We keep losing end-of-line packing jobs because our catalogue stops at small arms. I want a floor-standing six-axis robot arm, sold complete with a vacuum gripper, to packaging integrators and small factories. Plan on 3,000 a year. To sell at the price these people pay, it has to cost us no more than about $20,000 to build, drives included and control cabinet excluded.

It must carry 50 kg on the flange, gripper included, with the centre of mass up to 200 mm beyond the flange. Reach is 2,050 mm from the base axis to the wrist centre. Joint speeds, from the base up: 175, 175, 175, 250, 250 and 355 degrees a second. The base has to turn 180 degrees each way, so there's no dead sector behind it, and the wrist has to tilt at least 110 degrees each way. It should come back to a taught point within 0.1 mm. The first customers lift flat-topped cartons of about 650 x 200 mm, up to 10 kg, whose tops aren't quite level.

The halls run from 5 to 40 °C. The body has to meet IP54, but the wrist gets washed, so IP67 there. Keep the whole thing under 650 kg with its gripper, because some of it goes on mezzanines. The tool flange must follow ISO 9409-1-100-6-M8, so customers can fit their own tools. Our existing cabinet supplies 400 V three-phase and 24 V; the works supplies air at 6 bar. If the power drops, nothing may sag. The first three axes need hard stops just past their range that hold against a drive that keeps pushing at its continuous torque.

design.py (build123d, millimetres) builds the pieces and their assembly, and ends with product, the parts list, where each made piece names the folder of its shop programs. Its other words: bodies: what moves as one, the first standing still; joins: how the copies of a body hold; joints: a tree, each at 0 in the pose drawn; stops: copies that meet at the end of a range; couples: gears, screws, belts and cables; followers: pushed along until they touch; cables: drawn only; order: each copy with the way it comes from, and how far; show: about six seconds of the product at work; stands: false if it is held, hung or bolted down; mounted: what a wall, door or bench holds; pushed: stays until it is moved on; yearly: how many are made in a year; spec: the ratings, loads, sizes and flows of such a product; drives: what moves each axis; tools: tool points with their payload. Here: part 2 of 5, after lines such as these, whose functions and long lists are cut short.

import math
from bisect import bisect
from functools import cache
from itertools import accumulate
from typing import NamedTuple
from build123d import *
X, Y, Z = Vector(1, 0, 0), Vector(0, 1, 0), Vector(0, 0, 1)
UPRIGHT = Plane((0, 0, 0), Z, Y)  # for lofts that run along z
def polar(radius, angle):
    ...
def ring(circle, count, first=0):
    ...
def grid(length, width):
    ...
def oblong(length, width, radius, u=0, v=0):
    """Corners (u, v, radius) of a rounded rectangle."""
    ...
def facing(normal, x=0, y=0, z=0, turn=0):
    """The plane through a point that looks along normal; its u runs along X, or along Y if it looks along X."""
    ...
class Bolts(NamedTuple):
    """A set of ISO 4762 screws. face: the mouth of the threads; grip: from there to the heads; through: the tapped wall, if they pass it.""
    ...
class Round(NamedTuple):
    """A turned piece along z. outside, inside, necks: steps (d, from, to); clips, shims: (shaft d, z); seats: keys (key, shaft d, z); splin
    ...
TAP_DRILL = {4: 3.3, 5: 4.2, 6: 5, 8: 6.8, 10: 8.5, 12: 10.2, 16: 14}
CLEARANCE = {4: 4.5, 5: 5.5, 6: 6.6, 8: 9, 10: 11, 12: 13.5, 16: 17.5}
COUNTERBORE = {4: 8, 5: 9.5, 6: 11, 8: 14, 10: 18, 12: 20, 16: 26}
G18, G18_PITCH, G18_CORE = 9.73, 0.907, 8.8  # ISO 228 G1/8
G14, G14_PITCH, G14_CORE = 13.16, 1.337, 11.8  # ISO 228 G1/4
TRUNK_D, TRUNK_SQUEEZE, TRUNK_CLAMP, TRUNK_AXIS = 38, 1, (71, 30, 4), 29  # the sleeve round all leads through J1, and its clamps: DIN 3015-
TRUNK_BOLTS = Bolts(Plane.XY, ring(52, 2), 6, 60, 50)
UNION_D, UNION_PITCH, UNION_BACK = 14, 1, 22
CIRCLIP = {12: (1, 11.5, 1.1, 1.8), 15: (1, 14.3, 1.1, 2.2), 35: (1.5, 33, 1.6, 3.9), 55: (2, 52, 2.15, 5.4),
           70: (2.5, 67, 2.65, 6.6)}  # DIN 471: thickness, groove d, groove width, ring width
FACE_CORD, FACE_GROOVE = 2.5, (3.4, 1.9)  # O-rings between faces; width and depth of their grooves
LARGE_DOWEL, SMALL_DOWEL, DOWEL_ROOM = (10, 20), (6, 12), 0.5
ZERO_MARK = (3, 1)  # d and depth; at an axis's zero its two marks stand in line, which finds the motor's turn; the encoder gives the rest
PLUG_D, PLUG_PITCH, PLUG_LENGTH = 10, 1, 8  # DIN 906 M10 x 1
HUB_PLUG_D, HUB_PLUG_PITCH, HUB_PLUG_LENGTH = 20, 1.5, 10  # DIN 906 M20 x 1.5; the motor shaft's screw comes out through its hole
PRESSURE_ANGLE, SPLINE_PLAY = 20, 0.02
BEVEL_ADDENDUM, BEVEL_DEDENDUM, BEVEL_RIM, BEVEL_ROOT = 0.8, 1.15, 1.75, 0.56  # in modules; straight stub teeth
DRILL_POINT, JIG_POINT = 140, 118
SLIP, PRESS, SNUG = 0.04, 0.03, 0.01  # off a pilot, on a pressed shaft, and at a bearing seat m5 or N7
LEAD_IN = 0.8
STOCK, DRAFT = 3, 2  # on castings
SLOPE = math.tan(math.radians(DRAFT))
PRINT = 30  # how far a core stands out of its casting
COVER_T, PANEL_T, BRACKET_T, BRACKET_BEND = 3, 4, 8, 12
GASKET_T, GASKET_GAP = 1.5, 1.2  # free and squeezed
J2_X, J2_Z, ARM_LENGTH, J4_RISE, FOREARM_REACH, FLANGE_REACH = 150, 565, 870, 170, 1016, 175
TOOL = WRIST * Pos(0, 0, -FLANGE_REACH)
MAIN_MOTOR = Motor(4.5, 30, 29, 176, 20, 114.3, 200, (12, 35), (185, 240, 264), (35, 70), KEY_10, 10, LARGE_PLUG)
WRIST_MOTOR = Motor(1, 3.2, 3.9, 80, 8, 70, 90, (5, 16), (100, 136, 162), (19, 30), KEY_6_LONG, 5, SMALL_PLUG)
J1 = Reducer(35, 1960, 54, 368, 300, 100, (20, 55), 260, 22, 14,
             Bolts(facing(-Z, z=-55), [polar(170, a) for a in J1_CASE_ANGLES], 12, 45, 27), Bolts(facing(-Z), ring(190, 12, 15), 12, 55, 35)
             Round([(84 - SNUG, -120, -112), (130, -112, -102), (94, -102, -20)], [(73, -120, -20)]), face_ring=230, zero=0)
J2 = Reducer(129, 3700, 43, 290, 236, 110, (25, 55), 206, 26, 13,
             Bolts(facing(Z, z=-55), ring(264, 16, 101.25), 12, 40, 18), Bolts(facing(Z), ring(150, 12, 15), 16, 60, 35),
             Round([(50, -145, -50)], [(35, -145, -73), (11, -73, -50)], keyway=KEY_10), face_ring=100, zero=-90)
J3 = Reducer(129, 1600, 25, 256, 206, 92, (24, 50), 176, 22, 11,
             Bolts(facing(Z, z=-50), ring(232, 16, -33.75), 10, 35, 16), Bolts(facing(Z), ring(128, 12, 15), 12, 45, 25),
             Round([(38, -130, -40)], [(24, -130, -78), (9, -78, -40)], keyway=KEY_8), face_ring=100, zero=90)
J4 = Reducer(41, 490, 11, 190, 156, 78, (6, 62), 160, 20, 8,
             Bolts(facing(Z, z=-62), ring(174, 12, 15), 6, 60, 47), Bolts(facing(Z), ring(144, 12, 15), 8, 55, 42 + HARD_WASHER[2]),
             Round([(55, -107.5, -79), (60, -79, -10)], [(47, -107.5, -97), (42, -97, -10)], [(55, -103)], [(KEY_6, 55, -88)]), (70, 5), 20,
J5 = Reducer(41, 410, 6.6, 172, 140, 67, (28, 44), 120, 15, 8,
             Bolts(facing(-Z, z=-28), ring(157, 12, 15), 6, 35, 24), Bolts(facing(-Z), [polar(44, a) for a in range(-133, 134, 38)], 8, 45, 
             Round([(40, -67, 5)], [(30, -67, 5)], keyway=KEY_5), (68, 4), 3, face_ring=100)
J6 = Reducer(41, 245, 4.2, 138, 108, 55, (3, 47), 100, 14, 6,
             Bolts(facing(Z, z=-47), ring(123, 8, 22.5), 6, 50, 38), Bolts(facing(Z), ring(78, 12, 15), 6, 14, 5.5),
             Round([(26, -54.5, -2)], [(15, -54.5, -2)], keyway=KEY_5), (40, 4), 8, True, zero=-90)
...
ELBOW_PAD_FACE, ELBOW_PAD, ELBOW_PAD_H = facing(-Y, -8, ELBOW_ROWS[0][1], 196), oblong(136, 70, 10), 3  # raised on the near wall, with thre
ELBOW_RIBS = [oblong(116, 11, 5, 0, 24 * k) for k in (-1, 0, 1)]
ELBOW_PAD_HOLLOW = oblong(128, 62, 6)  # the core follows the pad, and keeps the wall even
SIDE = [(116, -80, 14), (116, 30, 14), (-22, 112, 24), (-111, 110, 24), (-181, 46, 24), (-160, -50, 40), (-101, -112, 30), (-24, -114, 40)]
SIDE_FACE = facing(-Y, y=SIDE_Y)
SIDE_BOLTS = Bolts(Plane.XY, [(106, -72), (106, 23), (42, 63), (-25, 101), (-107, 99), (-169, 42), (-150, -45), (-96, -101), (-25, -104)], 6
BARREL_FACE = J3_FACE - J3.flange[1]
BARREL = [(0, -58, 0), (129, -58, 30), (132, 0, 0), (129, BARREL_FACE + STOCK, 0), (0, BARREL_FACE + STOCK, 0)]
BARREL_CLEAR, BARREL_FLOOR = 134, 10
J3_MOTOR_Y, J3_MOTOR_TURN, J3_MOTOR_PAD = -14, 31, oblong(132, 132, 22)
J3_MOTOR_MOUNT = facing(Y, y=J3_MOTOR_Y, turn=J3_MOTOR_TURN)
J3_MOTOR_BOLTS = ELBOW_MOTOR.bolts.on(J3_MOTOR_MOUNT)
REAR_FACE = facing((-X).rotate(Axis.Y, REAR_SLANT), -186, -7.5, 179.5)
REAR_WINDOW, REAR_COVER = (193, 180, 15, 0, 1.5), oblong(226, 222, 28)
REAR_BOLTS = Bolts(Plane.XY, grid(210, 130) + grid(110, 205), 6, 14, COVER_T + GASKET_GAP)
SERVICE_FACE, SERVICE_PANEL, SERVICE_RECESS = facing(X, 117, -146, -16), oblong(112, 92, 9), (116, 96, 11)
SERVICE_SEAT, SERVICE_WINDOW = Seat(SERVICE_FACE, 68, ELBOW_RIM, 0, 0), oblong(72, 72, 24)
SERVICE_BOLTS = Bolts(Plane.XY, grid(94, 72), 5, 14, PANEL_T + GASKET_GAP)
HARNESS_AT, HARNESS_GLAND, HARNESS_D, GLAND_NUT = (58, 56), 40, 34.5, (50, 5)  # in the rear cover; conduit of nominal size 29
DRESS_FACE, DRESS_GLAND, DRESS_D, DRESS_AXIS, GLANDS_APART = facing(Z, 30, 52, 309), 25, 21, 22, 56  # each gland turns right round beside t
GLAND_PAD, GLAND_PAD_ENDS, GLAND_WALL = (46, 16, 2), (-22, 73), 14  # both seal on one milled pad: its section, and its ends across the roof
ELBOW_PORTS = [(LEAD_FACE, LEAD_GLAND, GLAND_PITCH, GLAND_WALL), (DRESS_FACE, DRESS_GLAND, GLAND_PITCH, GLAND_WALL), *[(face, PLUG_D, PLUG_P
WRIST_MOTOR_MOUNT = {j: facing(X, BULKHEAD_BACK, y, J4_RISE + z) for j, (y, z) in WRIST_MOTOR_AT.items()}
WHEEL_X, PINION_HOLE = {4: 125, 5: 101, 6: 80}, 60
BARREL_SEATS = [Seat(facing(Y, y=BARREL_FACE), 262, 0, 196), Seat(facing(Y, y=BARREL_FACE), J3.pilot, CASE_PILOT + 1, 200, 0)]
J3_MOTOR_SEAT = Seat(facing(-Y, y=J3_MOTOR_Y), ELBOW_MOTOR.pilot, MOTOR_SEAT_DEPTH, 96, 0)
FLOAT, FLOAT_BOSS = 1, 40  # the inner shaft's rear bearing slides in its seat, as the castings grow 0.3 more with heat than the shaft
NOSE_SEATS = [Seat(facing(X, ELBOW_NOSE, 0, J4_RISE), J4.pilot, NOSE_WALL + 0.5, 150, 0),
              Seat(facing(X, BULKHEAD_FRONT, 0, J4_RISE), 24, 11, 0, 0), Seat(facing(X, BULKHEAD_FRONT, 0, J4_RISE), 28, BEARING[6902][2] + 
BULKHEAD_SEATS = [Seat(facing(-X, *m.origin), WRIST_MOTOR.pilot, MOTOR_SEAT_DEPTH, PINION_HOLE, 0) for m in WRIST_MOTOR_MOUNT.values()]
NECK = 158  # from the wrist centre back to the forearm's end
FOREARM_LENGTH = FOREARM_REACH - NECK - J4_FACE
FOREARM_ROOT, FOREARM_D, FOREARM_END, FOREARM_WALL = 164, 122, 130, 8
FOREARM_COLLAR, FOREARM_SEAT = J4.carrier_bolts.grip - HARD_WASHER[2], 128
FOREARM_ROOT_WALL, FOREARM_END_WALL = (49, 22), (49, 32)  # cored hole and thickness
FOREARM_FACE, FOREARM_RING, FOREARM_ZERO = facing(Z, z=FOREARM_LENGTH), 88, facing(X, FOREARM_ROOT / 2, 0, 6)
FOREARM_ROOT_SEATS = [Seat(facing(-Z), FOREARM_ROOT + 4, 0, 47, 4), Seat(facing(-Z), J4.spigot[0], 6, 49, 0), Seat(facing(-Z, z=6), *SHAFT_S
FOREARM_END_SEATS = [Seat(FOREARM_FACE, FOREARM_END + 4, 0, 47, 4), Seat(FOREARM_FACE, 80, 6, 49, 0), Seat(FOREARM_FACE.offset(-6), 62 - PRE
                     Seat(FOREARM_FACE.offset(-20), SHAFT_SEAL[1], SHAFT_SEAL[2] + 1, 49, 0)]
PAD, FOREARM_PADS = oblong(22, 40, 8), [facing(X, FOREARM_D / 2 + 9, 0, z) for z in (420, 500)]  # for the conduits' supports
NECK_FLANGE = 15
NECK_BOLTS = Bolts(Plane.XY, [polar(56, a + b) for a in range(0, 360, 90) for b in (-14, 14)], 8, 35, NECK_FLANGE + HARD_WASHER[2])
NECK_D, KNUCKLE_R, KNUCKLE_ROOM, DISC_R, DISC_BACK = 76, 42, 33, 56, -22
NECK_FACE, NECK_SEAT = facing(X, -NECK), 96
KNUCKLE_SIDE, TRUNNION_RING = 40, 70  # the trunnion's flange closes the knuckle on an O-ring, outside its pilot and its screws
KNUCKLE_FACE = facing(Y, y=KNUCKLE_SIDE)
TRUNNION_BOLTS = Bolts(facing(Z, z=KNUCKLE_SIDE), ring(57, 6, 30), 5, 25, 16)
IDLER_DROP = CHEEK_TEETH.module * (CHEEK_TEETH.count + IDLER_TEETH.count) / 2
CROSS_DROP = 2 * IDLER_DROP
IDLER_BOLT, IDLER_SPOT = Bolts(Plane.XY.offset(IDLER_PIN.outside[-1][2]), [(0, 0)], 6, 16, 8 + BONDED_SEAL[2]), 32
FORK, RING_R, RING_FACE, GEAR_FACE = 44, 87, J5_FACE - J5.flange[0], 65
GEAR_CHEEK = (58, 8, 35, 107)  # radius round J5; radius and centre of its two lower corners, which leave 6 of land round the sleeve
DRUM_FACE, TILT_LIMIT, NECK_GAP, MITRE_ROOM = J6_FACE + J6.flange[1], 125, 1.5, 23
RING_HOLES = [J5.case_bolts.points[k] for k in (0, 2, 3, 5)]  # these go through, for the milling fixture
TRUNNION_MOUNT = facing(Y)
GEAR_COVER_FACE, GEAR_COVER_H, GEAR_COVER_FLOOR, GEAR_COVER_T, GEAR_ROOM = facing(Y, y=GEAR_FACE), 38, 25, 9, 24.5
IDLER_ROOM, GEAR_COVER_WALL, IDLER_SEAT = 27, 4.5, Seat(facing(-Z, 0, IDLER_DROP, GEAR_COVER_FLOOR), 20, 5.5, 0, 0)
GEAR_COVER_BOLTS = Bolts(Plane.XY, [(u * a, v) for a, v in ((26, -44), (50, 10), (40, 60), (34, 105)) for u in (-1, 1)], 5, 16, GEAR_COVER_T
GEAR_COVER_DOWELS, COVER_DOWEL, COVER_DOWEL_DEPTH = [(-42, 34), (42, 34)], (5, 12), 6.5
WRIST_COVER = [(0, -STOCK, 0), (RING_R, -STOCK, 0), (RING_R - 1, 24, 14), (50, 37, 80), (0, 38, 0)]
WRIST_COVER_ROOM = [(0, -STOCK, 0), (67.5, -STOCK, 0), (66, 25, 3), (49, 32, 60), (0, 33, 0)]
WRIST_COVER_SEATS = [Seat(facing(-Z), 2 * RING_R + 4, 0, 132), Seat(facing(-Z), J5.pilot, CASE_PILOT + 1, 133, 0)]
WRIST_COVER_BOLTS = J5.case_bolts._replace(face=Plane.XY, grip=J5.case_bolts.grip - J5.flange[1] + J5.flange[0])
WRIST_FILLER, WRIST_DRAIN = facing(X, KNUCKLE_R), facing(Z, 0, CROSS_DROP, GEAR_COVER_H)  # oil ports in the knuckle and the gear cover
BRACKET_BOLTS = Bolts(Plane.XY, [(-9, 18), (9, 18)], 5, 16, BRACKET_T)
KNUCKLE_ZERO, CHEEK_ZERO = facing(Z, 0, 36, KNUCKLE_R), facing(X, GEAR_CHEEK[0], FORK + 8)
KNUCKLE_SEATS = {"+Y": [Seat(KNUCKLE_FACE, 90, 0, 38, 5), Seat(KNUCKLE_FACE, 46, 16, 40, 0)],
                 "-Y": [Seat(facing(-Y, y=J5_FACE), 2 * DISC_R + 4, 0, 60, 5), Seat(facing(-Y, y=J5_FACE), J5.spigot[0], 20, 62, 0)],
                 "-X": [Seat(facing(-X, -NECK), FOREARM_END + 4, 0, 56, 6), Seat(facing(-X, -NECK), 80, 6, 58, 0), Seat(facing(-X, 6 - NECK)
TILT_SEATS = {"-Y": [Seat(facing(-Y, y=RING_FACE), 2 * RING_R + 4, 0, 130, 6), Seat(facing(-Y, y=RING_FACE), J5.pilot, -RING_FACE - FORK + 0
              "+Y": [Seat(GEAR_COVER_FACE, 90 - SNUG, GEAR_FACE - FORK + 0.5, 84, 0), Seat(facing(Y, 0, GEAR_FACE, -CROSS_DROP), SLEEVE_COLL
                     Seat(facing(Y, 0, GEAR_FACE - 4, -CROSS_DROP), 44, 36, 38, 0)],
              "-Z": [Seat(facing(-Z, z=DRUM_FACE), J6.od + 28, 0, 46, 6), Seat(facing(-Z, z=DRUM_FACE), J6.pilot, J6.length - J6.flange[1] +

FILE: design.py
# ---------------------------------------------------------------- tool flange, ISO 9409-1-100-6-M8, and gripper: z runs down from the flange's face
FLANGE_T = FLANGE_REACH + J6_FACE
TOOL_FLANGE = Round([(125, 0, FLANGE_T)], [(40, 0, FLANGE_T - 6), (63, FLANGE_T - 6, FLANGE_T)], edge=0.8)
FLANGE_ZERO = facing(-Y, 0, -TOOL_FLANGE.outside[0][0] / 2, FLANGE_T / 2)
GRIPPER = TOOL * facing(-Z).location
ADAPTER_T, PLATE_T = 30, 10
ADAPTER = Round([(63 - SLIP, -5, 0), (125, 0, ADAPTER_T)], [(40, -5, ADAPTER_T)], edge=0.8)
TOOL_BOLTS = Bolts(Plane.XY, ring(100, 6, 30), 8, 50, ADAPTER_T + PLATE_T, FLANGE_T)
TOOL_DOWEL_AT, TOOL_DOWEL, DOWEL_DEPTH = (50, 0), (8, 16), 8.5
PLATE_FACE, PLATE_DOWELS = Plane.XY.offset(ADAPTER_T), ring(100, 2, 60)
ADAPTER_BOLTS = Bolts(PLATE_FACE, ring(100, 2, 120), 6, 25, PLATE_T)  # they keep the plate on its dowels when the gripper is off
GRIPPER_PLATE = oblong(560, 400, 20)
PLATE_WINDOWS = [oblong(96, 150, 16, u, 100 * v) for u in (-160, 160) for v in (-1, 1)] + [oblong(96, 90, 16, 0, 130 * v) for v in (-1, 1)]
BEAM_X, BEAM_W, BEAM_H, BEAM_LENGTH = (-240, -80, 80, 240), 40, 80, 440
BEAM_SLOT, BEAM_CHAMBER, BEAM_LIP, BEAM_WEB = 14, 30, 4, 16
HEAD_ROWS, TIE_ROW = (165, 75), -165  # the two rows of heads, and the row of the beams' ties
HEADS = [(x, y) for y in HEAD_ROWS for x in BEAM_X]
BEAM_TIES, BEAM_HOLES = [(x, TIE_ROW) for x in BEAM_X], [(0, y) for y in (*HEAD_ROWS, TIE_ROW)]
BEAM_TOP = ADAPTER_T + PLATE_T
# A block is screwed tight against its stem's shoulder, which takes the bending; the head is then turned into line and held by the screw from above.
STEM_TOP, STEM_LENGTH, STUD, STUD_LENGTH = BEAM_TOP + BEAM_H, 84, 12, 22
STEM = Round([(32, 0, 40), (22, 40, STEM_LENGTH), (STUD, STEM_LENGTH, STEM_LENGTH + STUD_LENGTH)], edge=1)
STUD_RELIEF = (9.4, 4)
TOMMY_FACE, TOMMY_D = facing(X, STEM.outside[0][0] / 2, 0, 28), 6  # a cross hole to hold it by
STEM_BOLT = Bolts(facing(-Z), [(0, 0)], 8, 100, PLATE_T + BEAM_H)
BLOCK, BLOCK_H, BLOCK_PORT, AIR_WAY = oblong(70, 44, 4), 76, 40, 6
BLOCK_TOP = STEM_TOP + STEM_LENGTH
CUP_PORT, HOSE_PORT = facing(Z, z=BLOCK_H), facing(-X, -BLOCK[0][0], 0, BLOCK_PORT, 90)
BLOCK_PORTS = [(CUP_PORT, G14, G14_PITCH, G14_CORE, 12, BLOCK_H - BLOCK_PORT + 3),
               (HOSE_PORT, G18, G18_PITCH, G18_CORE, 9, BLOCK[0][0] + 3)]  # mouth, thread, pitch, core, and depths of thread and air way
STUD_HOLE = Bolts(facing(-Z), [(0, 0)], STUD, STUD_LENGTH, 0)
BLOCK_HOLES = Bolts(facing(Y, 0, BLOCK[0][1], 32), grid(24, 26), 6, 8, 0)  # spare threads, for a sensor's bracket
VALVE_X, VALVE, VALVE_STATIONS, VALVE_PORT = (-160, 160), (110, 44, 36), (-30, -10, 10, 30), 22
VALVE_BOLTS = Bolts(Plane.XY, [(-48, 0), (48, 0)], 5, 20, 10, PLATE_T)
PLATE_CLAMP = (250, 0)
CUP_D, CUP_H, CUP_FOLD, CUP_WAIST, CUP_NECK, CUP_WALL = 80, 54, 74, 40, 10, 4  # a bellows cup, whose fold takes up differences in height
CUP_POST, CUP_THREAD, CUP_HEX, CUP_HEX_H = 13, 9.5, 17, 6


# ================================================================ modelling helpers
def outline(corners):
    """The sketch through corners (u, v, radius)."""
    with BuildSketch() as sketch:
        with BuildLine():
            Polyline(*[c[:2] for c in corners], close=True)
        make_face()
        for u, v, radius in (c for c in corners if len(c) > 2 and c[2]):
            fillet(sketch.vertices().sort_by_distance((u, v, 0))[0], radius)
    return sketch.face()


def inset(corners, by):
    """The corners of an anticlockwise outline, moved inward."""
    moved = []
    for before, (u, v, radius), after in zip(corners[-1:] + corners, corners, corners[1:] + corners):
        a, b = (Z.cross(Vector(q[0] - p[0], q[1] - p[1]).normalized()) for p, q in ((before, (u, v)), ((u, v), after)))
        shift = (a + b) * (by / (1 + a.dot(b)))
        moved.append((u + shift.X, v + shift.Y, max(radius - by, 6) if radius else 0))
    return moved


def prism(plane, corners, start, end, mode=Mode.ADD, taper=0):
    extrude(plane.offset(start) * outline(corners), end - start, plane.z_dir, taper=taper, mode=mode)


def spun(plane, corners, mode=Mode.ADD):
    """Revolves corners (r, z, radius) about the plane's normal."""
    revolve(plane.location * (Plane.XZ * outline(corners)), Axis(plane.origin, plane.z_dir), mode=mode)


def drum(plane, d, start, end, mode=Mode.ADD, end_d=None):
    spun(plane, [(0, start), (d / 2, start), ((end_d or d) / 2, end), (0, end)], mode)


def holes(places, corners):
    """Cuts a round hole of the profile corners (r, z) at each place."""
    with BuildPart(mode=Mode.PRIVATE) as cutter:
        spun(Plane.XY, corners)
    with Locations(*places):
        add(cutter.part, mode=Mode.SUBTRACT)


def drilled(plane, points, d, depth, blind=False, angle=DRILL_POINT):
    point = blind * d / 2 / math.tan(math.radians(angle / 2))
    holes([plane.location * Pos(*p) for p in points], [(0, STOCK), (d / 2, STOCK), (d / 2, -depth), (0, -depth - point)])


def tapped(bolts):
    r, core = bolts.size / 2, TAP_DRILL[bolts.size] / 2
    point = core / math.tan(math.radians(DRILL_POINT / 2))
    floor = [(0, -bolts.through)] if bolts.through else [(core, -bolts.thread_depth), (core, -bolts.drill_depth), (0, -bolts.drill_depth - point)]
    holes(bolts.places(), [(0, 0), (r, 0), (r, -bolts.thread_depth), *floor])


def cleared(bolts, sunk=0):
    """Clearance holes, with counterbores that reach so far above the heads' seats."""
    r, wide = CLEARANCE[bolts.size] / 2, COUNTERBORE[bolts.size] / 2
    top = [(wide, bolts.grip), (wide, bolts.grip + sunk)] if sunk else []
    holes(bolts.places(), [(0, 0), (r, 0), (r, bolts.grip), *top, (0, bolts.grip + sunk)])


def doweled(*sets):
    """The hole for the dowel that clocks a screwed joint, on either side of its face."""
    for bolts in sets:
        r, depth = bolts.dowel[0] / 2, bolts.dowel[1] / 2 + DOWEL_ROOM
        point = depth + r / math.tan(math.radians(DRILL_POINT / 2))
        holes([bolts.dowel_place], [(0, -point), (r, -depth), (r, depth), (0, point)])


def marked(face):
    drilled(face, [(0, 0)], *ZERO_MARK, blind=True, angle=JIG_POINT)


def ring_groove(face, bore):
    width, depth = FACE_GROOVE
    spun(face, oblong(width, 2 * depth, 0, (bore + FACE_CORD) / 2), Mode.SUBTRACT)


def bored(seats):
    for seat in seats:
        r = seat.d / 2
        if seat.depth:
            spun(seat.face, [(0, 0), (r + LEAD_IN, 0), (r, -LEAD_IN), (r, -seat.depth), (0, -seat.depth)], Mode.SUBTRACT)
        else:
            drum(seat.face, seat.d, 0, seat.above + 1, Mode.SUBTRACT)


def head_seat(plane, d):
    """The back of a flange, faced from the diameter d outward for its screws' heads."""
    spun(plane, oblong(24, 6, 0, d / 2 + 12, 3), Mode.SUBTRACT)


def faced(plane, size=800):
    """Takes off all that stands above the plane."""
    prism(plane, oblong(size, size, 0), 0, size / 8, Mode.SUBTRACT)


def crowned(plane, half, size=500):
    """Leaves stock on a face that stands across the parting: a roof that falls along u by the draft."""
    ridge = STOCK + half * SLOPE
    roof = [(-size, ridge - size * SLOPE), (0, ridge), (size, ridge - size * SLOPE), (size, size), (-size, size)]
    prism(Plane(plane.origin, plane.x_dir, -plane.y_dir), roof, -size, size, Mode.SUBTRACT)


def keystone(large, small, u, v):
    """The sketch round a large circle and two small ones, which lie at v to each side of it."""
    side = math.degrees(math.atan2(v, u) - math.acos((large - small) / math.hypot(u, v)))
    (a, b), (c, d) = polar(large, side), polar(small, side)
    with BuildSketch() as sketch:
        with BuildLine():
            flank = Line((a, b), (u + c, v + d))
            TangentArc(flank @ 1, (u, v + small), tangent=flank % 1)
            mirror(about=Plane.YZ)
            ThreePointArc((-a, b), (0, -large), (a, b))
            Line((-u, v + small), (u, v + small))
        make_face()
    return sketch.face()


def sector(inner, outer, half, short):
    """The sketch of a ring's part that spans the angle half to each side of u, with both ends cut back by short."""
    ends = [polar(r, half - math.degrees(math.asin(short / r))) for r in (inner, outer)]
    with BuildSketch() as sketch:
        with BuildLine():
            Line(*ends)
            mirror(about=Plane.XZ)
            for r, (u, v) in zip((inner, outer), ends):
                ThreePointArc((u, v), (r, 0), (u, -v))
        make_face()
    return sketch.face()


def section(x, y0, y1, z0, z1, n, mid, slope):
    """The outline across X at x: y0 to y1 wide at height mid, z0 to z1 high. n: its fullness above and below. Both halves lean in from mid by slope."""
    y, half, edges = (y0 + y1) / 2, (y1 - y0) / 2, []
    for high, power in zip((z1 - mid, z0 - mid), n):
        lean = min(slope * abs(high), 0.6 * half)
        turns = [k * math.pi / 400 for k in range(401)]
        rise = [abs(math.sin(t)) ** (2 / power) if 0 < k < 400 else 0 for k, t in enumerate(turns)]
        fine = [Vector(x, y + (half - lean * r) * math.copysign(abs(math.cos(t)) ** (2 / power), math.cos(t)), mid + high * r) for t, r in zip(turns, rise)]
        run = [0, *accumulate((b - a).length for a, b in zip(fine, fine[1:]))]
        spots = [(bisect(run, s := run[-1] * k / 12) - 1, s) for k in range(1, 12)]
        points = [fine[0], *(fine[i] + (fine[i + 1] - fine[i]) * ((s - run[i]) / (run[i + 1] - run[i])) for i, s in spots), fine[-1]]
        ways = [Vector(0, -lean, way * high).normalized() * (run[-1] / 12) for way in (1, -1)]
        edges.append(Edge.make_spline(points, ways, parameters=list(range(13)), scale=False))
    return Wire(edges)


def rounded(row, depth, how):
    """Rows that close an end over depth: a barrel about "z", or "flat" with an edge of that radius."""
    x, y0, y1, z0, z1, n, mid = row
    y, out = (y0 + y1) / 2, []
    for f in (0.12, 0.2, 0.3, 0.4, 0.5, 0.6, 0.7, 0.8, 0.87, 0.93, 0.97, 0.99, 1)[2 * (how == "flat"):]:
        fy, fz = (f, 1 - (1 - f) ** 4 * 1.3) if how == "z" else (1, 1)
        edge = abs(depth) * (1 - f) * (how == "flat")
        out.append((x + depth * (1 - math.sqrt(1 - f * f)), y + (y0 - y) * fy + edge, y + (y1 - y) * fy - edge, mid + (z0 - mid) * fz + edge, mid + (z1 - mid) * fz - edge, n, mid))
    return out


def even(rows):
    """Rows at even steps, on curves that pass through the given ones and never overshoot them."""
    flat = [(*r[:5], *(r[5] if isinstance(r[5], tuple) else (r[5], r[5])), r[6]) for r in rows]
    steps = [math.hypot(b[0] - a[0], max(abs(v - u) for u, v in zip(a[1:5], b[1:5]))) for a, b in zip(flat, flat[1:])]
    rates = [[(v - u) / h for u, v in zip(a, b)] for a, b, h in zip(flat, flat[1:], steps)]
    slopes = [rates[0], *([2 * p * q / (p + q) if p * q > 0 else 0 for p, q in zip(a, b)] for a, b in zip(rates, rates[1:])), rates[-1]]
    out, count = [], min(max(round(sum(steps) / 15), 20), 40)
    for i in range(count):
        s, k = i * sum(steps) / (count - 1), 0
        while k < len(steps) - 1 and s > steps[k]:
            s, k = s - steps[k], k + 1
        t, h = s / steps[k], steps[k]
        r = [(1 + 2 * t) * (1 - t) ** 2 * a + t * (1 - t) ** 2 * h * p + t * t * (3 - 2 * t) * b + t * t * (t - 1) * h * q for a, b, p, q in zip(flat[k], flat[k + 1], slopes[k], slopes[k + 1])]
        out.append((*r[:5], (r[5], r[6]), r[7]))
    return out


def body(rows, wall=0, start=None, end=None, past=1, draft=DRAFT, at=Plane.XY):
    """A smooth solid along the plane's X through rows (x, y0, y1, z0, z1, n, mid); with wall, the room inside it, which runs past an open end."""
    rows = [(*r[:6], r[6] if len(r) > 6 else (r[3] + r[4]) / 2) for r in rows]

    def beside(k):
        return rows[max(k - 1, 0)], rows[min(k + 1, len(rows) - 1)]

    def steepness(k, i):
        a, b = beside(k)
        return math.hypot(1, (b[i] - a[i]) / (b[0] - a[0]))

    if wall:
        rows = [(r[0], *(r[i] + wall * steepness(k, i) * (1 if i % 2 else -1) for i in range(1, 5)), *r[5:]) for k, r in enumerate(rows)]
    for way, how in ((1, start), (-1, end)):
        first, rest = (rows[0], rows[1:]) if way > 0 else (rows[-1], rows[-2::-1])
        first = (first[0] + way * (wall if how else -past * bool(wall)), *first[1:])
        rows = ((rounded(first, way * max(how[0] - wall, 1), how[1]) if how else [first]) + rest)[::way]
    rows = even(rows)
    lean = math.tan(math.radians(draft))
    return Solid.make_loft([at * section(*r, lean * min(max(steepness(k, 1), steepness(k, 2)), 4)) for k, r in enumerate(rows)])


def contour(steps, edge, inside=False):
    """The line (r, z) along a row of steps, with a chamfer on each edge that stands out."""
    way, line = -1 if inside else 1, []
    for k, (d, start, end) in enumerate(steps):
        rises = [way * (d - steps[i][0]) / 2 if 0 <= i < len(steps) else 2 * edge for i in (k - 1, k + 1)]
        first, last = (min(edge, max(rise, 0)) for rise in rises)
        line += [(d / 2 - way * first, start), (d / 2, start + first), (d / 2, end - last), (d / 2 - way * last, end)]
    return [p for p, q in zip(line, [None] + line) if q is None or math.dist(p, q) > 1e-6]


def outer_contour(piece):
    """The outside of a turned piece; a bevel gear's starts with its face cone and back cone."""
    line = contour(piece.outside, piece.edge)
    if not piece.bevel:
        return line
    m, count, front = piece.bevel[:3]
    pitch, tip, rim = m * count / 2, m * BEVEL_ADDENDUM / math.sqrt(2), m * BEVEL_RIM / math.sqrt(2)
    return [(front * (pitch + tip) / (pitch - tip), front), (pitch + tip, pitch - tip), (pitch - rim, pitch + rim), (piece.outside[0][0] / 2, pitch + rim), *line[2:]]


def half_gap(teeth, r):
    """Half the angle, in degrees, of the gap between two involute teeth at radius r."""
    module, count, pressure = teeth.module, teeth.count, math.radians(PRESSURE_ANGLE)
    here = math.acos(min(1, module * count / 2 * math.cos(pressure) / r))
    return math.degrees((math.pi / 2 + teeth.backlash / module) / count - math.tan(pressure) + pressure + math.tan(here) - here)


def spur_gaps(teeth):
    m, count = teeth.module, teeth.count
    root = m * (count / 2 - 1.25)
    foot, top = root + 0.42 * m, teeth.tip / 2 + 0.2 * m
    flank = [polar(r, half_gap(teeth, r)) for r in (foot + (top - foot) * k / 4 for k in range(5))]
    knee, toe = (polar(root + up * m, half_gap(teeth, foot) - math.degrees(across * m / root)) for up, across in ((0.12, 0.14), (0, 0.4)))
    with BuildSketch() as gap:
        with BuildLine():
            Spline(*flank)
            ThreePointArc(toe, knee, flank[0])
            mirror(about=Plane.XZ)
            for u, v in (toe, flank[-1]):
                Line((u, v), (u, -v))
        make_face()
    return [Pos(0, 0, teeth.start) * Rot(0, 0, (k + 0.5) * 360 / count) * gap.face() for k in range(count)]


def spline_flank(piece, steps):
    """Points up one flank of a groove in a splined bore."""
    m, count = piece.splines[:2]
    foot, top = piece.inside[0][0] / 2 - 0.02, piece.splines.tip / 2 + 0.2 * m
    return [polar(r, 180 / count - half_gap(piece.splines, r) + math.degrees(SPLINE_PLAY / 2 / r)) for r in (foot + (top - foot) * k / steps for k in range(steps + 1))]


def spline_gaps(piece):
    flank, count = spline_flank(piece, 2), piece.splines.count
    with BuildSketch() as gap:
        with BuildLine():
            ThreePointArc(*flank)
            mirror(about=Plane.XZ)
            for u, v in flank[::2]:
                Line((u, v), (u, -v))
        make_face()
    return [Pos(0, 0, piece.inside[0][1]) * Rot(0, 0, k * 360 / count) * gap.face() for k in range(count)]


def bevel_flank(teeth):
    """A flank (height over the pitch cone, half the gap's width) at the heel of a mitre gear, from the root to past the tip."""
    m, count = teeth.module, teeth.count * math.sqrt(2)
    pitch = m * count / 2
    flank = [polar(r, half_gap(teeth._replace(count=count), r)) for r in (pitch + m * h for h in (-0.66, 0.15, BEVEL_ADDENDUM + 0.2))]
    return [(-BEVEL_DEDENDUM * m, BEVEL_ROOT * m)] + [(u - pitch, v) for u, v in flank]


def bevel_heel(teeth, share=1):
    """The plane across the pitch cone at that share of the way from apex to heel; its u points to the tips."""
    pitch = share * teeth.module * teeth.count / 2
    return Plane((pitch, 0, pitch), (1, 0, -1), (1, 0, 1))


def bevel_gaps(teeth):
    ends = []
    for share in (0.6, 1.1):
        root, *flank = [(u * share, v * share) for u, v in bevel_flank(teeth)]
        with BuildLine() as gap:
            Polyline(flank[0], root, (root[0], -root[1]), (flank[0][0], -flank[0][1]))
            ThreePointArc(*[(u, -v) for u, v in flank])
            Line((flank[-1][0], -flank[-1][1]), flank[-1])
            ThreePointArc(*flank[::-1])
        ends.append(bevel_heel(teeth, share) * gap.wire())
    cutter = Solid.make_loft(ends, ruled=True)
    return [Rot(0, 0, (k + 0.5) * 360 / teeth.count) * cutter for k in range(teeth.count)]


def key_place(key, d, z):
    """The floor of a key seat, on the +x side of its shaft."""
    return Plane((d / 2 - key.shaft, 0, z), Z, X)


def turned(piece):
    """Revolves a Round, and cuts its necks, circlip grooves, key seats, keyway, splines and teeth."""
    outer = outer_contour(piece)
    inner = contour(piece.inside, piece.edge, True) if piece.inside else [(0, outer[0][1]), (0, outer[-1][1])]
    spun(Plane.XY, outer + inner[::-1])
    for d, start, end in piece.necks:
        spun(Plane.XY, [(d / 2, start), (d, start), (d, end), (d / 2, end)], Mode.SUBTRACT)
    for d, z in piece.clips:
        thickness, floor, width, _ = CIRCLIP[d]
        spun(Plane.XY, oblong(d - floor, width, 0, d / 2, z + thickness / 2), Mode.SUBTRACT)
    for key, d, z in piece.seats:
        with BuildSketch(key_place(key, d, z), mode=Mode.PRIVATE) as slot:
            SlotOverall(key.length, key.b)
        extrude(slot.sketch, key.h, mode=Mode.SUBTRACT)
    if piece.keyway:
        d, start, end = piece.inside[0]
        reach = d / 2 + piece.keyway.hub
        prism(Plane.XY, oblong(reach, piece.keyway.b, 0, reach / 2), start, end, Mode.SUBTRACT)
    if piece.splines:
        extrude(spline_gaps(piece), piece.inside[0][2] - piece.inside[0][1], Z, mode=Mode.SUBTRACT)
    if piece.teeth:
        extrude(spur_gaps(piece.teeth), piece.teeth.end - piece.teeth.start, Z, mode=Mode.SUBTRACT)
    if piece.bevel:
        add(bevel_gaps(piece.bevel), mode=Mode.SUBTRACT)

# ================================================================ castings: the outside and the cored room as cast, then the machined piece
@cache
def base_outside():
    with BuildPart() as base:
        prism(Plane.XY, BASE_PLATE, BASE_RELIEF, BASE_T, taper=DRAFT)
        fillet(base.edges().group_by(Axis.Z)[-1], 5)
        spun(Plane.XY, BASE_DRUM)
        fillet(base.edges(Select.NEW), 8)
        for u, v, _ in inset(BASE_PLATE, BASE_FOOT / 2 + 1):
            prism(facing(-Z, z=BASE_RELIEF), oblong(BASE_FOOT, BASE_FOOT, 49, u, v), 0, BASE_RELIEF + STOCK, taper=5)
        for u, v in ANCHORS:
            with BuildPart(mode=Mode.PRIVATE) as rib:
                prism(Plane.XY, oblong(600, BASE_RIB_T + 4, 0), BASE_RELIEF, BASE_TOP, taper=DRAFT)
                prism(Plane.XZ, BASE_RIB, -BASE_RIB_T, BASE_RIB_T, Mode.INTERSECT)
            add(rib.part, rotation=(0, 0, math.degrees(math.atan2(v, u))))
        with BuildPart() as box:
            prism(Plane.XY, oblong(280, BOX_WIDTH, 0, BOX_BACK + 120), BASE_RELIEF, BOX_TOP, taper=DRAFT)
            fillet(box.edges().group_by(Axis.Z)[-1].filter_by(Axis.X), 12)
            faced(PANEL_FACE)
        prism(STOP_FACE.offset(STOCK).reverse(), STOP_BOSS, 0, STOP_FACE.origin.Z + STOCK - BASE_DECK, taper=-DRAFT)
    return base.part


@cache
def base_room():
    with BuildPart() as room:
        spun(Plane.XY, BASE_ROOM)
        prism(Plane.XY, BOX_ROOM, BASE_RELIEF, BOX_ROOF, taper=DRAFT)
        prism(PANEL_FACE, PANEL_WINDOW, -2 * BOX_WALL, 1)
        prism(BASE_CLAMP_FACE.reverse(), oblong(*TRUNK_CLAMP), 0, BASE_DECK - BASE_CLAMP_FACE.origin.Z, Mode.SUBTRACT, -DRAFT)
    return room.part


def make_base():
    with BuildPart() as base:
        add(base_outside())
        add(base_room(), mode=Mode.SUBTRACT)
        faced(facing(-Z))
        bored(BASE_SEATS)
        faced(STOP_FACE)
        prism(SLIDER_FLOOR, oblong(*SLIDER_POCKET), 0, SLIDER_FOOT[1] + STOCK, Mode.SUBTRACT)
        for bolts in (J1.carrier_bolts.on(J1_MOUNT), PANEL_BOLTS.on(PANEL_FACE), SLIDER_BOLTS.on(STOP_FACE), EARTH_BOLT.on(EARTH_FACE), TRUNK_BOLTS.on(BASE_CLAMP_FACE)):
            tapped(bolts)
        prism(DRAIN_FLOOR, oblong(*DRAIN_GROOVE), 0, BASE_TOP - DRAIN_FLOOR.origin.Z, Mode.SUBTRACT)
        drilled(DRAIN_FLOOR, [DRAIN_WELL_AT], *DRAIN_WELL, blind=True)
        drilled(DRAIN_FACE, [(0, 0)], *DRAIN_WAY, blind=True, angle=JIG_POINT)
        drilled(DRAIN_FACE, [(0, 0)], PLUG_D, DRAIN_THREAD)
        doweled(J1.carrier_bolts.on(J1_MOUNT))
        marked(BASE_ZERO)
        drilled(facing(Z, z=BASE_T), ANCHORS, ANCHOR_SPOT, BASE_T - ANCHOR_SEAT)
        drilled(facing(Z, z=BASE_T), ANCHORS, ANCHOR_D, BASE_T)
        tapped(JACK)
    return base.part


@cache
def turret_table():
    with BuildPart() as table:
        spun(Plane.XY, TURRET_BELL)
        tower = facing(Z, *J1_MOTOR_AT, TURRET_Z - STOCK)
        height = TOWER_TOP - TURRET_Z + 2 * STOCK
        drum(tower, 2 * TOWER_R, 0, height, end_d=2 * (TOWER_R - height * SLOPE))
        for angle in (45, 135):
            with BuildSketch(tower):
                SlotOverall(*TOWER_RIB, rotation=angle)
            extrude(amount=height, taper=DRAFT)
        with BuildSketch(facing(Z, SKIRT_R, 0, TURRET_Z - STOCK)):
            SlotCenterToCenter(2 * (STOP_R - SKIRT_R), STOP_LUG_D)
        extrude(amount=SKIRT_TOP - TURRET_Z + STOCK, taper=DRAFT)
    return table.part


@cache
def turret_cheek():
    with BuildPart() as cheek:
        spun(CHEEK_INNER, [(0, STOCK, 0), (CHEEK_R, STOCK, 2), (CHEEK_R, CHEEK_OUT - CHEEK_IN - STOCK, 2), (0, CHEEK_OUT - CHEEK_IN - STOCK, 0)])
        add(body(CHEEK_ROWS, draft=0, at=UPRIGHT))
        prism(CHEEK_CLAMP_FACE, inset(PAD, -5), -24, 0)
        prism(TURRET_LUG_FACE.reverse(), TURRET_LUG, 0, TURRET_LUG_T)
        drum(CHEEK_INNER, CHEEK_INNER_SEATS[1].cored, CHEEK_FLOOR - CHEEK_IN, STOCK, Mode.SUBTRACT)
        drum(CHEEK_OUTER, CHEEK_OUTER_SEATS[1].cored, CHEEK_OUT - CHEEK_FLOOR, STOCK, Mode.SUBTRACT)
        for port in J2_PORTS:
            drum(Plane(port), 2 * PLUG_D, 0, PORT_RECESS + STOCK, Mode.SUBTRACT, 2 * PLUG_D + 4)
    return cheek.part


@cache
def turret_room():
    with BuildPart() as room:
        add(body(CHEEK_ROWS, CHEEK_WALL, draft=0, at=UPRIGHT))
        faced(facing(-Z, z=SKIRT_TOP + CHEEK_WALL))
        faced(facing(Z, z=J2_Z - CHEEK_R + 2 * CHEEK_WALL), 1600)
        drum(CHEEK_INNER, 2 * CHEEK_R - 6, 2 * CHEEK_OUT, 0, Mode.SUBTRACT)
        spun(Plane.XY, TURRET_ROOM)
        drum(facing(Z, *J1_MOTOR_AT), PINION_POCKET + 4, PINION_FLOOR, TOWER_TOP + PRINT, end_d=PINION_POCKET - 4)
    return room.part


def make_turret():
    with BuildPart() as turret:
        add(turret_table())
        add(turret_cheek())
        add(turret_room(), mode=Mode.SUBTRACT)
        bored(TURRET_UNDER_SEATS + TOWER_SEATS + CHEEK_INNER_SEATS + CHEEK_OUTER_SEATS)
        cleared(J1.case_bolts.on(J1_MOUNT), DECK_TOP - SKIRT_TOP)
        prism(MAST_FACE, oblong(*LUG_SEAT[:2], 0, 0, LUG_SEAT[1] / 2 - LUG_LEDGE), 0, LUG_SEAT[2], Mode.SUBTRACT)
        for bolts in (J2.case_bolts.on(J2_MOUNT), MAIN_MOTOR.bolts.on(J1_MOTOR_MOUNT), J2_MOTOR_BOLTS, HOOD_BOLTS.on(CHEEK_OUTER), CLAMP_BOLTS.on(CHEEK_CLAMP_FACE),
                      MAST_BOLTS.on(MAST_FACE), SKIRT_BOLTS):
            tapped(bolts)
        doweled(J1.case_bolts.on(J1_MOUNT), J2.case_bolts.on(J2_MOUNT))
        drilled(facing(Z, z=SKIRT_TOP), [(STOP_R, 0)], STOP_PIN_BORE, STOP_PIN[1])
        drilled(facing(Z, z=DECK_TOP), J1_PORTS, PLUG_D, DECK_TOP - DECK_UNDER)
        for port in J2_PORTS:
            drilled(Plane(port), [(0, 0)], PLUG_D, CHEEK_FLOOR - CHEEK_OUT)
    return turret.part


@cache
def motor_cover_outside():
    with BuildPart() as cover:
        spun(Plane.XY, [(0, 0, 0), (HOOD_R, 0, 0), (HOOD_R - 0.5, HOOD_T, 2), (0, HOOD_T, 0)])
        add(body(HOOD_ROWS, **HOOD_ENDS))
        prism(GROMMET_FACE, HOOD_BOSS, 0, GROMMET_H + HOOD_WALL, taper=DRAFT)
    return cover.part


@cache
def motor_cover_room():
    width, height, radius = HOOD_NOTCH
    with BuildPart() as room:
        add(body(HOOD_ROWS, HOOD_WALL, past=10, **HOOD_ENDS))
        prism(Plane.YZ, [(-width / 2 - 1, -STOCK - 1, 0), (width / 2 + 1, -STOCK - 1, 0), (width / 2, height, radius), (-width / 2, height, radius)], -HOOD_R - 1, -100)
        prism(GROMMET_FACE, GROMMET, 0, GROMMET_H, taper=DRAFT)
    return room.part


def make_motor_cover():
    with BuildPart() as cover:
        add(motor_cover_outside())
        add(motor_cover_room(), mode=Mode.SUBTRACT)
        cleared(HOOD_BOLTS)
    return cover.part


def lug_section(hub, height):
    """A section of a stop lug, which has its size at the top of the buffers and draft from there."""
    stop, unit = hub.stop, hub.reducer
    spread = (height + unit.flange[0] - stop.thickness) * SLOPE
    return hub.mount.offset(height).location * Rot(0, 0, unit.zero) * sector(stop.inner - spread, stop.outer + spread, stop.lug, -spread)


@cache
def lower_arm_outside():
    with BuildPart() as arm:
        add(body(ARM_ROWS, **ARM_ENDS))
        prism(ARM_FLAT_FACE, ARM_FLAT, 0, 8, Mode.SUBTRACT, -60)
        for hub in (FOOT_HUB, HEAD_HUB):
            middle = ARM_PARTING - hub.mount.origin.Y
            spun(hub.mount, [(0, -PILOT_DEPTH - STOCK), (hub.boss, -PILOT_DEPTH - STOCK), (hub.boss + 14, middle), (hub.cover / 2 + 3, hub.outer + STOCK), (0, hub.outer + STOCK)])
            loft([lug_section(hub, height) for height in (hub.lug_tip, LUG_ROOT)], ruled=True)
        drum(ARM_CLAMP_FACE, CLAMP_BOSS + 12, -36, STOCK, end_d=CLAMP_BOSS)
        for side in FLANK_LUG_SIDES:
            prism(FLANK_FACE if side > 0 else FLANK_FACE.reverse(), FLANK_LUG, 0, abs(side), taper=DRAFT)
    return arm.part


@cache
def lower_arm_room():
    with BuildPart() as room:
        add(body(ARM_ROWS, ARM_WALL, **ARM_ENDS))
        for hub in (FOOT_HUB, HEAD_HUB):
            floor = hub.reducer.carrier_bolts.grip + 2
            drum(hub.mount, 2 * hub.boss + 100, -PILOT_DEPTH, floor, Mode.SUBTRACT, 2 * hub.boss + 80)
            drum(hub.mount, hub.cover + 10, hub.outer - HUB_RIM, hub.outer + PRINT, Mode.SUBTRACT, hub.cover + 150)
            drum(hub.mount, hub.mouth, floor, hub.outer + PRINT)
        drum(ARM_CLAMP_FACE, CLAMP_BOSS, -36, 0, Mode.SUBTRACT, CLAMP_BOSS + 20)
    return room.part


def hub_recesses():
    for hub in (FOOT_HUB, HEAD_HUB):
        drum(hub.mount, HUB_RECESS, -PILOT_DEPTH - STOCK, HUB_RECESS_DEPTH, Mode.SUBTRACT, HUB_RECESS - 6)


def make_lower_arm():
    with BuildPart() as arm:
        add(lower_arm_outside())
        add(lower_arm_room(), mode=Mode.SUBTRACT)
        hub_recesses()
        for hub in (FOOT_HUB, HEAD_HUB):
            bolts = hub.reducer.carrier_bolts.on(hub.mount)
            bored(hub.inner_seats + hub.outer_seats)
            cleared(bolts, STOCK)
            doweled(bolts)
            marked(hub.zero)
            tapped(hub.cover_bolts.on(hub.mount.offset(hub.outer)))
            drilled(hub.mount.offset(bolts.grip), HUB_PORTS, PLUG_D, bolts.grip)
            drilled(hub.mount.offset(bolts.grip), [(0, 0)], HUB_PLUG_D, bolts.grip)
        bored([ARM_CLAMP_SEAT])
        for face in (ARM_CLAMP_FACE, FLANK_CLAMP_FACE):
            tapped(CLAMP_BOLTS.on(face))
    return arm.part


def elbow_section(x, y0, y1, z0, z1, radius, wall=0):
    """A section of the elbow's upper housing; top and bottom fall away from the parting by the draft."""
    corners = [(0, z0, 0), (y1, z0 + y1 * SLOPE, radius), (y1, z1 - y1 * SLOPE, radius), (0, z1, 0), (y0, z1 + y0 * SLOPE, radius), (y0, z0 - y0 * SLOPE, radius)]
    return facing(X, x) * outline(inset(corners, wall))


@cache
def elbow_outside():
    with BuildPart() as elbow:
        loft([elbow_section(*row) for row in ELBOW_ROWS], ruled=True)
        with BuildPart(mode=Mode.PRIVATE) as motor_box:
            prism(facing(-Y), inset(SIDE, (SIDE_Y - SIDE_BACK) * SLOPE), -SIDE_BACK, STOCK - SIDE_Y, taper=DRAFT)
            fillet(motor_box.edges().group_by(Axis.Y)[-1], SIDE_BACK)
        add(motor_box.part)
        fillet(elbow.edges(Select.NEW), 5)
        prism(ELBOW_PAD_FACE, ELBOW_PAD, 0, ELBOW_PAD_H, taper=30)
        for rib in ELBOW_RIBS:
            prism(ELBOW_PAD_FACE, rib, ELBOW_PAD_H, 2 * ELBOW_PAD_H, taper=30)
        for side, end in zip((-Y, Y), GLAND_PAD_ENDS):
            prism(facing(side, DRESS_FACE.origin.X, 0, DRESS_FACE.origin.Z - STOCK), oblong(*GLAND_PAD), 0, abs(end), taper=DRAFT)
        crowned(facing(REAR_FACE.z_dir, REAR_FACE.origin.X, 0, REAR_FACE.origin.Z), 100)
        crowned(facing(X, ELBOW_NOSE), 80)
        spun(facing(Y), BARREL)
        drum(facing(Y), 2 * BARREL_CLEAR, BARREL_FACE + STOCK, J3_FACE, Mode.SUBTRACT, 2 * BARREL_CLEAR + 6)
    return elbow.part


@cache
def elbow_room():
    axis = facing(X, z=J4_RISE)
    with BuildPart() as room:
        loft([elbow_section(*row, ELBOW_WALL) for row in ELBOW_ROWS[:2]], ruled=True)
        faced(REAR_FACE.offset(-ELBOW_RIM_DEPTH), 1600)
        faced(facing(X, BULKHEAD_BACK + STOCK))
        prism(ELBOW_PAD_FACE.offset(-ELBOW_WALL), ELBOW_PAD_HOLLOW, -1, ELBOW_PAD_H, taper=30)
        drum(axis, FLOAT_BOSS, BULKHEAD_BACK + 1, BULKHEAD_FRONT, Mode.SUBTRACT)
        with BuildPart():
            prism(facing(-Y), inset(SIDE, SIDE_Y * SLOPE + ELBOW_WALL), ELBOW_WALL + 1, -SIDE_Y - ELBOW_RIM_DEPTH, taper=DRAFT)
            faced(SERVICE_FACE.offset(-ELBOW_RIM + 1))
        prism(SIDE_FACE, inset(SIDE, ELBOW_RIM), -ELBOW_RIM_DEPTH - 1, PRINT)
        prism(facing(-X, *REAR_FACE.origin), oblong(*REAR_WINDOW), -60, 2 * PRINT)
        spun(facing(Y), [(0, -ELBOW_WALL), (126, -ELBOW_WALL), (126, 44), (BARREL_CLEAR + 10, 60), (BARREL_CLEAR + 12, J3_FACE), (0, J3_FACE)], Mode.SUBTRACT)
        prism(J3_MOTOR_MOUNT, J3_MOTOR_PAD, -STOCK, ELBOW_WALL, Mode.SUBTRACT)
        with BuildPart():
            loft([elbow_section(*row) for row in GEARBOX_ROWS], ruled=True)
            drum(facing(Y), 2 * BARREL_CLEAR - 52, -BARREL_CLEAR, BARREL_CLEAR, Mode.SUBTRACT, 2 * BARREL_CLEAR + 44)
        drum(axis, NOSE_SEATS[0].cored, ELBOW_NOSE - NOSE_WALL - STOCK, ELBOW_NOSE + PRINT + 10)
        for mount in WRIST_MOTOR_MOUNT.values():
            prism(mount, oblong(WRIST_MOTOR.square - 2, WRIST_MOTOR.square - 2, 9), -STOCK, STOCK + 1, Mode.SUBTRACT)
            drum(mount, PINION_HOLE, -STOCK - 1, BULKHEAD_FRONT - BULKHEAD_BACK + 1)
        drum(facing(Y), BARREL_SEATS[1].cored, BARREL_FLOOR, BARREL_FACE + PRINT)
        drum(facing(Y), J3_MOTOR_SEAT.cored, J3_MOTOR_Y - STOCK - 1, BARREL_FLOOR)
    return room.part


def make_elbow_housing():
    with BuildPart() as elbow:
        add(elbow_outside())
        add(elbow_room(), mode=Mode.SUBTRACT)
        for face in (SIDE_FACE, REAR_FACE, facing(X, ELBOW_NOSE)):
            faced(face)
        prism(SERVICE_FACE, oblong(*SERVICE_RECESS), 0, 12, Mode.SUBTRACT)
        prism(DRESS_FACE, oblong(GLAND_PAD[0] + 2, 3 * GLANDS_APART, 0), 0, 2 * STOCK, Mode.SUBTRACT)
        prism(J3_MOTOR_MOUNT, inset(J3_MOTOR_PAD, -1), -STOCK - 1, 0, Mode.SUBTRACT)
        for mount in WRIST_MOTOR_MOUNT.values():
            prism(mount, oblong(WRIST_MOTOR.square, WRIST_MOTOR.square, 9), -STOCK - 1, 0, Mode.SUBTRACT)
            tapped(WRIST_MOTOR.bolts.on(mount))
        bored(BARREL_SEATS + NOSE_SEATS + BULKHEAD_SEATS + [J3_MOTOR_SEAT, SERVICE_SEAT])
        for bolts in (J3.case_bolts.on(J3_MOUNT), J3_MOTOR_BOLTS, J4.case_bolts.on(J4_MOUNT), SIDE_BOLTS.on(SIDE_FACE), REAR_BOLTS.on(REAR_FACE), SERVICE_BOLTS.on(SERVICE_FACE)):
            tapped(bolts)
        doweled(J3.case_bolts.on(J3_MOUNT), J4.case_bolts.on(J4_MOUNT))
        for face, d, _, depth in ELBOW_PORTS:
            drilled(face, [(0, 0)], d, depth)
    return elbow.part


@cache
def forearm_outside():
    root, tube, end, top = FOREARM_ROOT / 2, FOREARM_D / 2, FOREARM_END / 2, FOREARM_LENGTH
    with BuildPart() as forearm:
        spun(Plane.XY, [(0, -9, 0), (root, -9, 0), (root, FOREARM_COLLAR - 12, 0), (root - 2, FOREARM_COLLAR - 9, 0), (root - 2, FOREARM_COLLAR + 1.5, 0),
                        (tube, FOREARM_COLLAR + 5, 3), (tube, top - 190, 300), (end, top - 96, 300), (end, top + 9, 0), (0, top + 9, 0)])
        for face in (facing(-Z), facing(Z, z=top)):
            crowned(face, 28)
        for pad in FOREARM_PADS:
            prism(pad, inset(PAD, -1), -14, 0, taper=2 * DRAFT)
    return forearm.part


@cache
def forearm_room():
    bore, top = FOREARM_D / 2 - FOREARM_WALL, FOREARM_LENGTH
    (root, root_wall), (end, end_wall) = FOREARM_ROOT_WALL, FOREARM_END_WALL
    with BuildPart() as room:
        spun(Plane.XY, [(0, -2 * PRINT, 0), (root / 2, -2 * PRINT + 1, 0), (root / 2, root_wall, 0), (bore, root_wall, 12), (bore, top - end_wall, 10), (end / 2, top - end_wall, 0),
                        (end / 2, top + 2 * PRINT - 1, 0), (0, top + 2 * PRINT, 0)])
    return room.part


def make_forearm():
    with BuildPart() as forearm:
        add(forearm_outside())
        add(forearm_room(), mode=Mode.SUBTRACT)
        bored(FOREARM_ROOT_SEATS + FOREARM_END_SEATS)
        head_seat(Plane.XY.offset(FOREARM_COLLAR), FOREARM_SEAT)
        cleared(J4.carrier_bolts)
        tapped(NECK_BOLTS.on(FOREARM_FACE))
        doweled(J4.carrier_bolts, NECK_BOLTS.on(FOREARM_FACE))
        ring_groove(FOREARM_FACE, FOREARM_RING)
        marked(FOREARM_ZERO)
        for pad in FOREARM_PADS:
            tapped(CLAMP_BOLTS.on(pad))
    return forearm.part


@cache
def wrist_housing_outside():
    side, neck, flange = -J5_FACE, NECK_D / 2, NECK - NECK_FLANGE
    with BuildPart() as housing:
        spun(facing(Y, turn=90), [(0, -side - 9, 0), (DISC_R, -side - 9, 0), (DISC_R, DISC_BACK - 0.5, 3), (KNUCKLE_R, DISC_BACK + 2, 4), (KNUCKLE_R, side + 9, 0), (0, side + 9, 0)])
        for face in (facing(Y, y=KNUCKLE_SIDE, turn=90), facing(-Y, y=-side, turn=90)):
            crowned(face, 30)
        spun(facing(-X, turn=90), [(0, 0, 0), (neck, 0, 0), (neck, flange - 6, 8), (FOREARM_END / 2, flange - 1.5, 0), (FOREARM_END / 2, NECK + 9, 0), (0, NECK + 9, 0)])
        fillet(housing.edges(Select.NEW), 3)
        crowned(facing(-X, -NECK, turn=90), 30)
    return housing.part

@cache
def wrist_housing_room():
    side = -J5_FACE + PRINT
    near, far, rear = (KNUCKLE_SEATS[way][1].cored / 2 for way in ("-Y", "+Y", "-X"))
    with BuildPart() as room:
        spun(facing(Y, turn=90), [(0, -side - 1), (near, -side), (near, -34), (KNUCKLE_ROOM + 1.5, -34), (KNUCKLE_ROOM + 1.5, 14), (far + 2, 26), (far, 26), (far, side), (0, side + 1)])
        spun(facing(-X, turn=90), [(0, 20), (KNUCKLE_ROOM - 7, 20), (KNUCKLE_ROOM - 0.3, 27), (KNUCKLE_ROOM - 0.3, NECK - 35), (rear, NECK - 35), (rear, NECK + PRINT), (0, NECK + PRINT + 1)])
    return room.part


def make_wrist_housing():
    with BuildPart() as housing:
        add(wrist_housing_outside())
        add(wrist_housing_room(), mode=Mode.SUBTRACT)
        for seats in KNUCKLE_SEATS.values():
            bored(seats)
        tapped(J5.carrier_bolts.on(J5_MOUNT))
        tapped(TRUNNION_BOLTS.on(TRUNNION_MOUNT))
        ring_groove(KNUCKLE_FACE, TRUNNION_RING)
        head_seat(NECK_FACE.offset(NECK_FLANGE), NECK_SEAT)
        cleared(NECK_BOLTS.on(NECK_FACE))
        doweled(NECK_BOLTS.on(NECK_FACE))
        marked(KNUCKLE_ZERO)
        drilled(WRIST_FILLER, [(0, 0)], PLUG_D, KNUCKLE_R - KNUCKLE_ROOM)
    return housing.part


@cache
def tilt_housing_outside():
    far, wedge = 2 * RING_R, math.radians(180 - TILT_LIMIT)
    ridge, clear = (NECK_D / 2 + NECK_GAP) / math.sin(wedge), J5.carrier / 2 + NECK_GAP
    with BuildPart() as housing:
        spun(Plane.XY, [(0, DRUM_FACE - 9, 0), (J6.od / 2, DRUM_FACE - 9, 0), (J6.od / 2, -62, 30), (J6.od / 2 - 14, -30, 0), (0, -26, 0)])
        spun(facing(-Y, turn=90), [(0, FORK - 4, 0), (RING_R, FORK - 4, 0), (RING_R, 9 - RING_FACE, 0), (0, 9 - RING_FACE, 0)])
        extrude(facing(Y, y=FORK - 4) * keystone(*GEAR_CHEEK[:3], GEAR_CHEEK[3] + 12), GEAR_FACE - FORK + 12, Y)
        for face in (GEAR_COVER_FACE, facing(-Y, y=RING_FACE), facing(-Z, z=DRUM_FACE)):
            crowned(face, 50)
        with BuildPart(mode=Mode.SUBTRACT):  # the fork, whose floor is a roof that clears the neck at both ends of the tilt
            prism(Plane.XY, [(u * far, v * (FORK + abs(u) * far * SLOPE)) for u, v in ((0, -1), (1, -1), (1, 1), (0, 1), (-1, 1), (-1, -1))], -far, far)
            prism(Plane.XZ, [(0, -ridge, 3), (-far * math.tan(wedge), -ridge - far), (far * math.tan(wedge), -ridge - far)], -far, far, Mode.SUBTRACT)
        with BuildPart(mode=Mode.SUBTRACT):  # room for the wrist housing's disc
            prism(Plane.XY, [(0, -FORK - 1), (far, -FORK - 8), (far, DISC_BACK + 10), (0, DISC_BACK + 3), (-far, DISC_BACK + 10), (-far, -FORK - 8)], -far, 0)
            prism(Plane.XZ, [(0, -clear), (24, -clear - 1), (24, 0), (-24, 0), (-24, -clear - 1)], -far, far, Mode.INTERSECT)
    return housing.part


@cache
def tilt_housing_rooms():
    ring_hole, cheek_hole, sleeve_hole = TILT_SEATS["-Y"][1].cored / 2, TILT_SEATS["+Y"][0].cored / 2, TILT_SEATS["+Y"][1].cored / 2
    with BuildPart() as bores:
        spun(facing(Y, turn=90), [(0, RING_FACE - PRINT - 3), (ring_hole, RING_FACE - PRINT), (ring_hole, 0.4 - FORK), (cheek_hole, 2 - FORK), (cheek_hole, GEAR_FACE + PRINT), (0, GEAR_FACE + PRINT + 2)])
    with BuildPart() as gears:
        spun(facing(-Z), [(0, CROSS_DROP - 10, 0), (20, CROSS_DROP - 10, 10), (48, CROSS_DROP + 9, 8), (48, PRINT - DRUM_FACE - 10, 0), (0, PRINT - DRUM_FACE - 4, 0)])
        crowned(facing(Y, y=14), 30)
        spun(facing(Y, z=-CROSS_DROP, turn=90), [(0, -13, 0), (MITRE_ROOM, -13, 6), (MITRE_ROOM, 26, 0), (sleeve_hole, 26, 0), (sleeve_hole, GEAR_FACE + PRINT, 0), (0, GEAR_FACE + PRINT + 1, 0)])
        spun(facing(-Z), [(0, CROSS_DROP, 0), (MITRE_ROOM + 1.5, CROSS_DROP, 6), (MITRE_ROOM + 1.5, PRINT - DRUM_FACE, 0), (0, PRINT - DRUM_FACE + 1, 0)])
    return [bores.part, gears.part]


def make_tilt_housing():
    with BuildPart() as housing:
        add(tilt_housing_outside())
        add(tilt_housing_rooms(), mode=Mode.SUBTRACT)
        faced(GEAR_COVER_FACE)
        for seats in TILT_SEATS.values():
            bored(seats)
        for bolts in (J5.case_bolts.on(J5_MOUNT), J6.case_bolts.on(J6_MOUNT), GEAR_COVER_BOLTS.on(GEAR_COVER_FACE)):
            tapped(bolts)
        drilled(J5.case_bolts.on(J5_MOUNT).face, RING_HOLES, TAP_DRILL[J5.case_bolts.size], -RING_FACE - FORK)
        drilled(GEAR_COVER_FACE, GEAR_COVER_DOWELS, COVER_DOWEL[0], COVER_DOWEL_DEPTH, blind=True)
        marked(CHEEK_ZERO)
    return housing.part


def make_wrist_cover():
    with BuildPart() as cover:
        spun(Plane.XY, WRIST_COVER)
        spun(Plane.XY, WRIST_COVER_ROOM, Mode.SUBTRACT)
        bored(WRIST_COVER_SEATS)
        cleared(WRIST_COVER_BOLTS, 25)
    return cover.part


def gear_train_outline(wall):
    """The sketch round the two cheek gears and their idler."""
    with BuildSketch() as sketch:
        with Locations((0, IDLER_DROP)):
            SlotCenterToCenter(CROSS_DROP, 2 * (GEAR_ROOM + wall), rotation=90)
            Circle(IDLER_ROOM + wall)
        fillet(sketch.vertices().filter_by(lambda corner: 1 < abs(corner.Y - IDLER_DROP) < IDLER_ROOM), GEAR_ROOM)
    return sketch.face()


@cache
def gear_cover_outside():
    with BuildPart() as cover:
        extrude(Plane.XY.offset(-STOCK) * keystone(*GEAR_CHEEK), GEAR_COVER_T + STOCK, Z, taper=DRAFT)
        extrude(gear_train_outline(GEAR_COVER_WALL), GEAR_COVER_H + 2, Z, taper=DRAFT)
        fillet(cover.edges().group_by(Axis.Z)[-1], 7)
    return cover.part


@cache
def gear_cover_room():
    with BuildPart() as room:
        extrude(Plane.XY.offset(-STOCK) * gear_train_outline(0), GEAR_COVER_FLOOR + STOCK - 1, Z, taper=DRAFT)
        fillet(room.edges().group_by(Axis.Z)[-1], 2)
    return room.part


def make_gear_cover():
    with BuildPart() as cover:
        add(gear_cover_outside())
        add(gear_cover_room(), mode=Mode.SUBTRACT)
        faced(facing(-Z))
        faced(facing(Z, z=GEAR_COVER_H))
        cleared(GEAR_COVER_BOLTS, GEAR_COVER_H)
        tapped(BRACKET_BOLTS.on(facing(Z, z=GEAR_COVER_H)))
        drilled(facing(-Z, turn=180), GEAR_COVER_DOWELS, COVER_DOWEL[0], COVER_DOWEL_DEPTH, blind=True)
        drilled(WRIST_DRAIN, [(0, 0)], PLUG_D, GEAR_COVER_H)
        bored([IDLER_SEAT])
        drilled(IDLER_SEAT.face, [(0, 0)], CLEARANCE[IDLER_BOLT.size], GEAR_COVER_H)
        drilled(facing(-Z, y=IDLER_DROP), [(0, 0)], IDLER_SPOT, GEAR_COVER_FLOOR)
    return cover.part


# ================================================================ covers, panels, gaskets and brackets of sheet
def screw_holes(bolts, threaded=False, at=(0, 0)):
    with Locations(*[(at[0] + u, at[1] + v) for u, v in bolts.points]):
        Circle((bolts.size if threaded else CLEARANCE[bolts.size]) / 2, mode=Mode.SUBTRACT)


def flat_cover(corners, bolts, thickness, window=None):
    with BuildPart() as cover:
        with BuildSketch():
            add(outline(corners))
            screw_holes(bolts)
            if window:
                add(outline(window), mode=Mode.SUBTRACT)
        extrude(amount=thickness)
    return cover.part


def make_side_cover():
    return flat_cover(SIDE, SIDE_BOLTS, COVER_T)


def make_side_gasket():
    return flat_cover(SIDE, SIDE_BOLTS, GASKET_T, inset(SIDE, ELBOW_RIM))


def make_rear_cover():
    with BuildPart() as cover:
        add(flat_cover(REAR_COVER, REAR_BOLTS, COVER_T))
        drilled(Plane.XY.offset(COVER_T), [HARNESS_AT], HARNESS_GLAND + 0.5, COVER_T)
    return cover.part


def make_rear_gasket():
    return flat_cover(REAR_COVER, REAR_BOLTS, GASKET_T, inset(REAR_COVER, ELBOW_RIM - 1))


def make_panel_gasket():
    return flat_cover(PANEL, PANEL_BOLTS, GASKET_T, PANEL_WINDOW)


def make_service_gasket():
    return flat_cover(SERVICE_PANEL, SERVICE_BOLTS, GASKET_T, SERVICE_WINDOW)


def hub_cover(hub):
    with BuildPart() as cover:
        with BuildSketch():
            Circle(hub.cover / 2)
            screw_holes(hub.cover_bolts)
        extrude(amount=COVER_T)
    return cover.part


def make_shoulder_cover():
    return hub_cover(FOOT_HUB)


def make_elbow_hub_cover():
    return hub_cover(HEAD_HUB)


def make_connector_panel():
    with BuildPart() as panel:
        with BuildSketch():
            add(outline(PANEL))
            screw_holes(PANEL_BOLTS)
            for at, cut, bolts in [(at, BASE_SOCKET_CUT, BASE_SOCKET_BOLTS) for at in BASE_SOCKETS] + [(BATTERY_PLACE, BATTERY_CUT, BATTERY_BOLTS)]:
                with Locations(at):
                    RectangleRounded(*cut, mode=Mode.SUBTRACT)
                screw_holes(bolts, True, at)
            with Locations(*AIR_INLETS):
                Circle(UNION_D / 2, mode=Mode.SUBTRACT)
        extrude(amount=PANEL_T)
    return panel.part
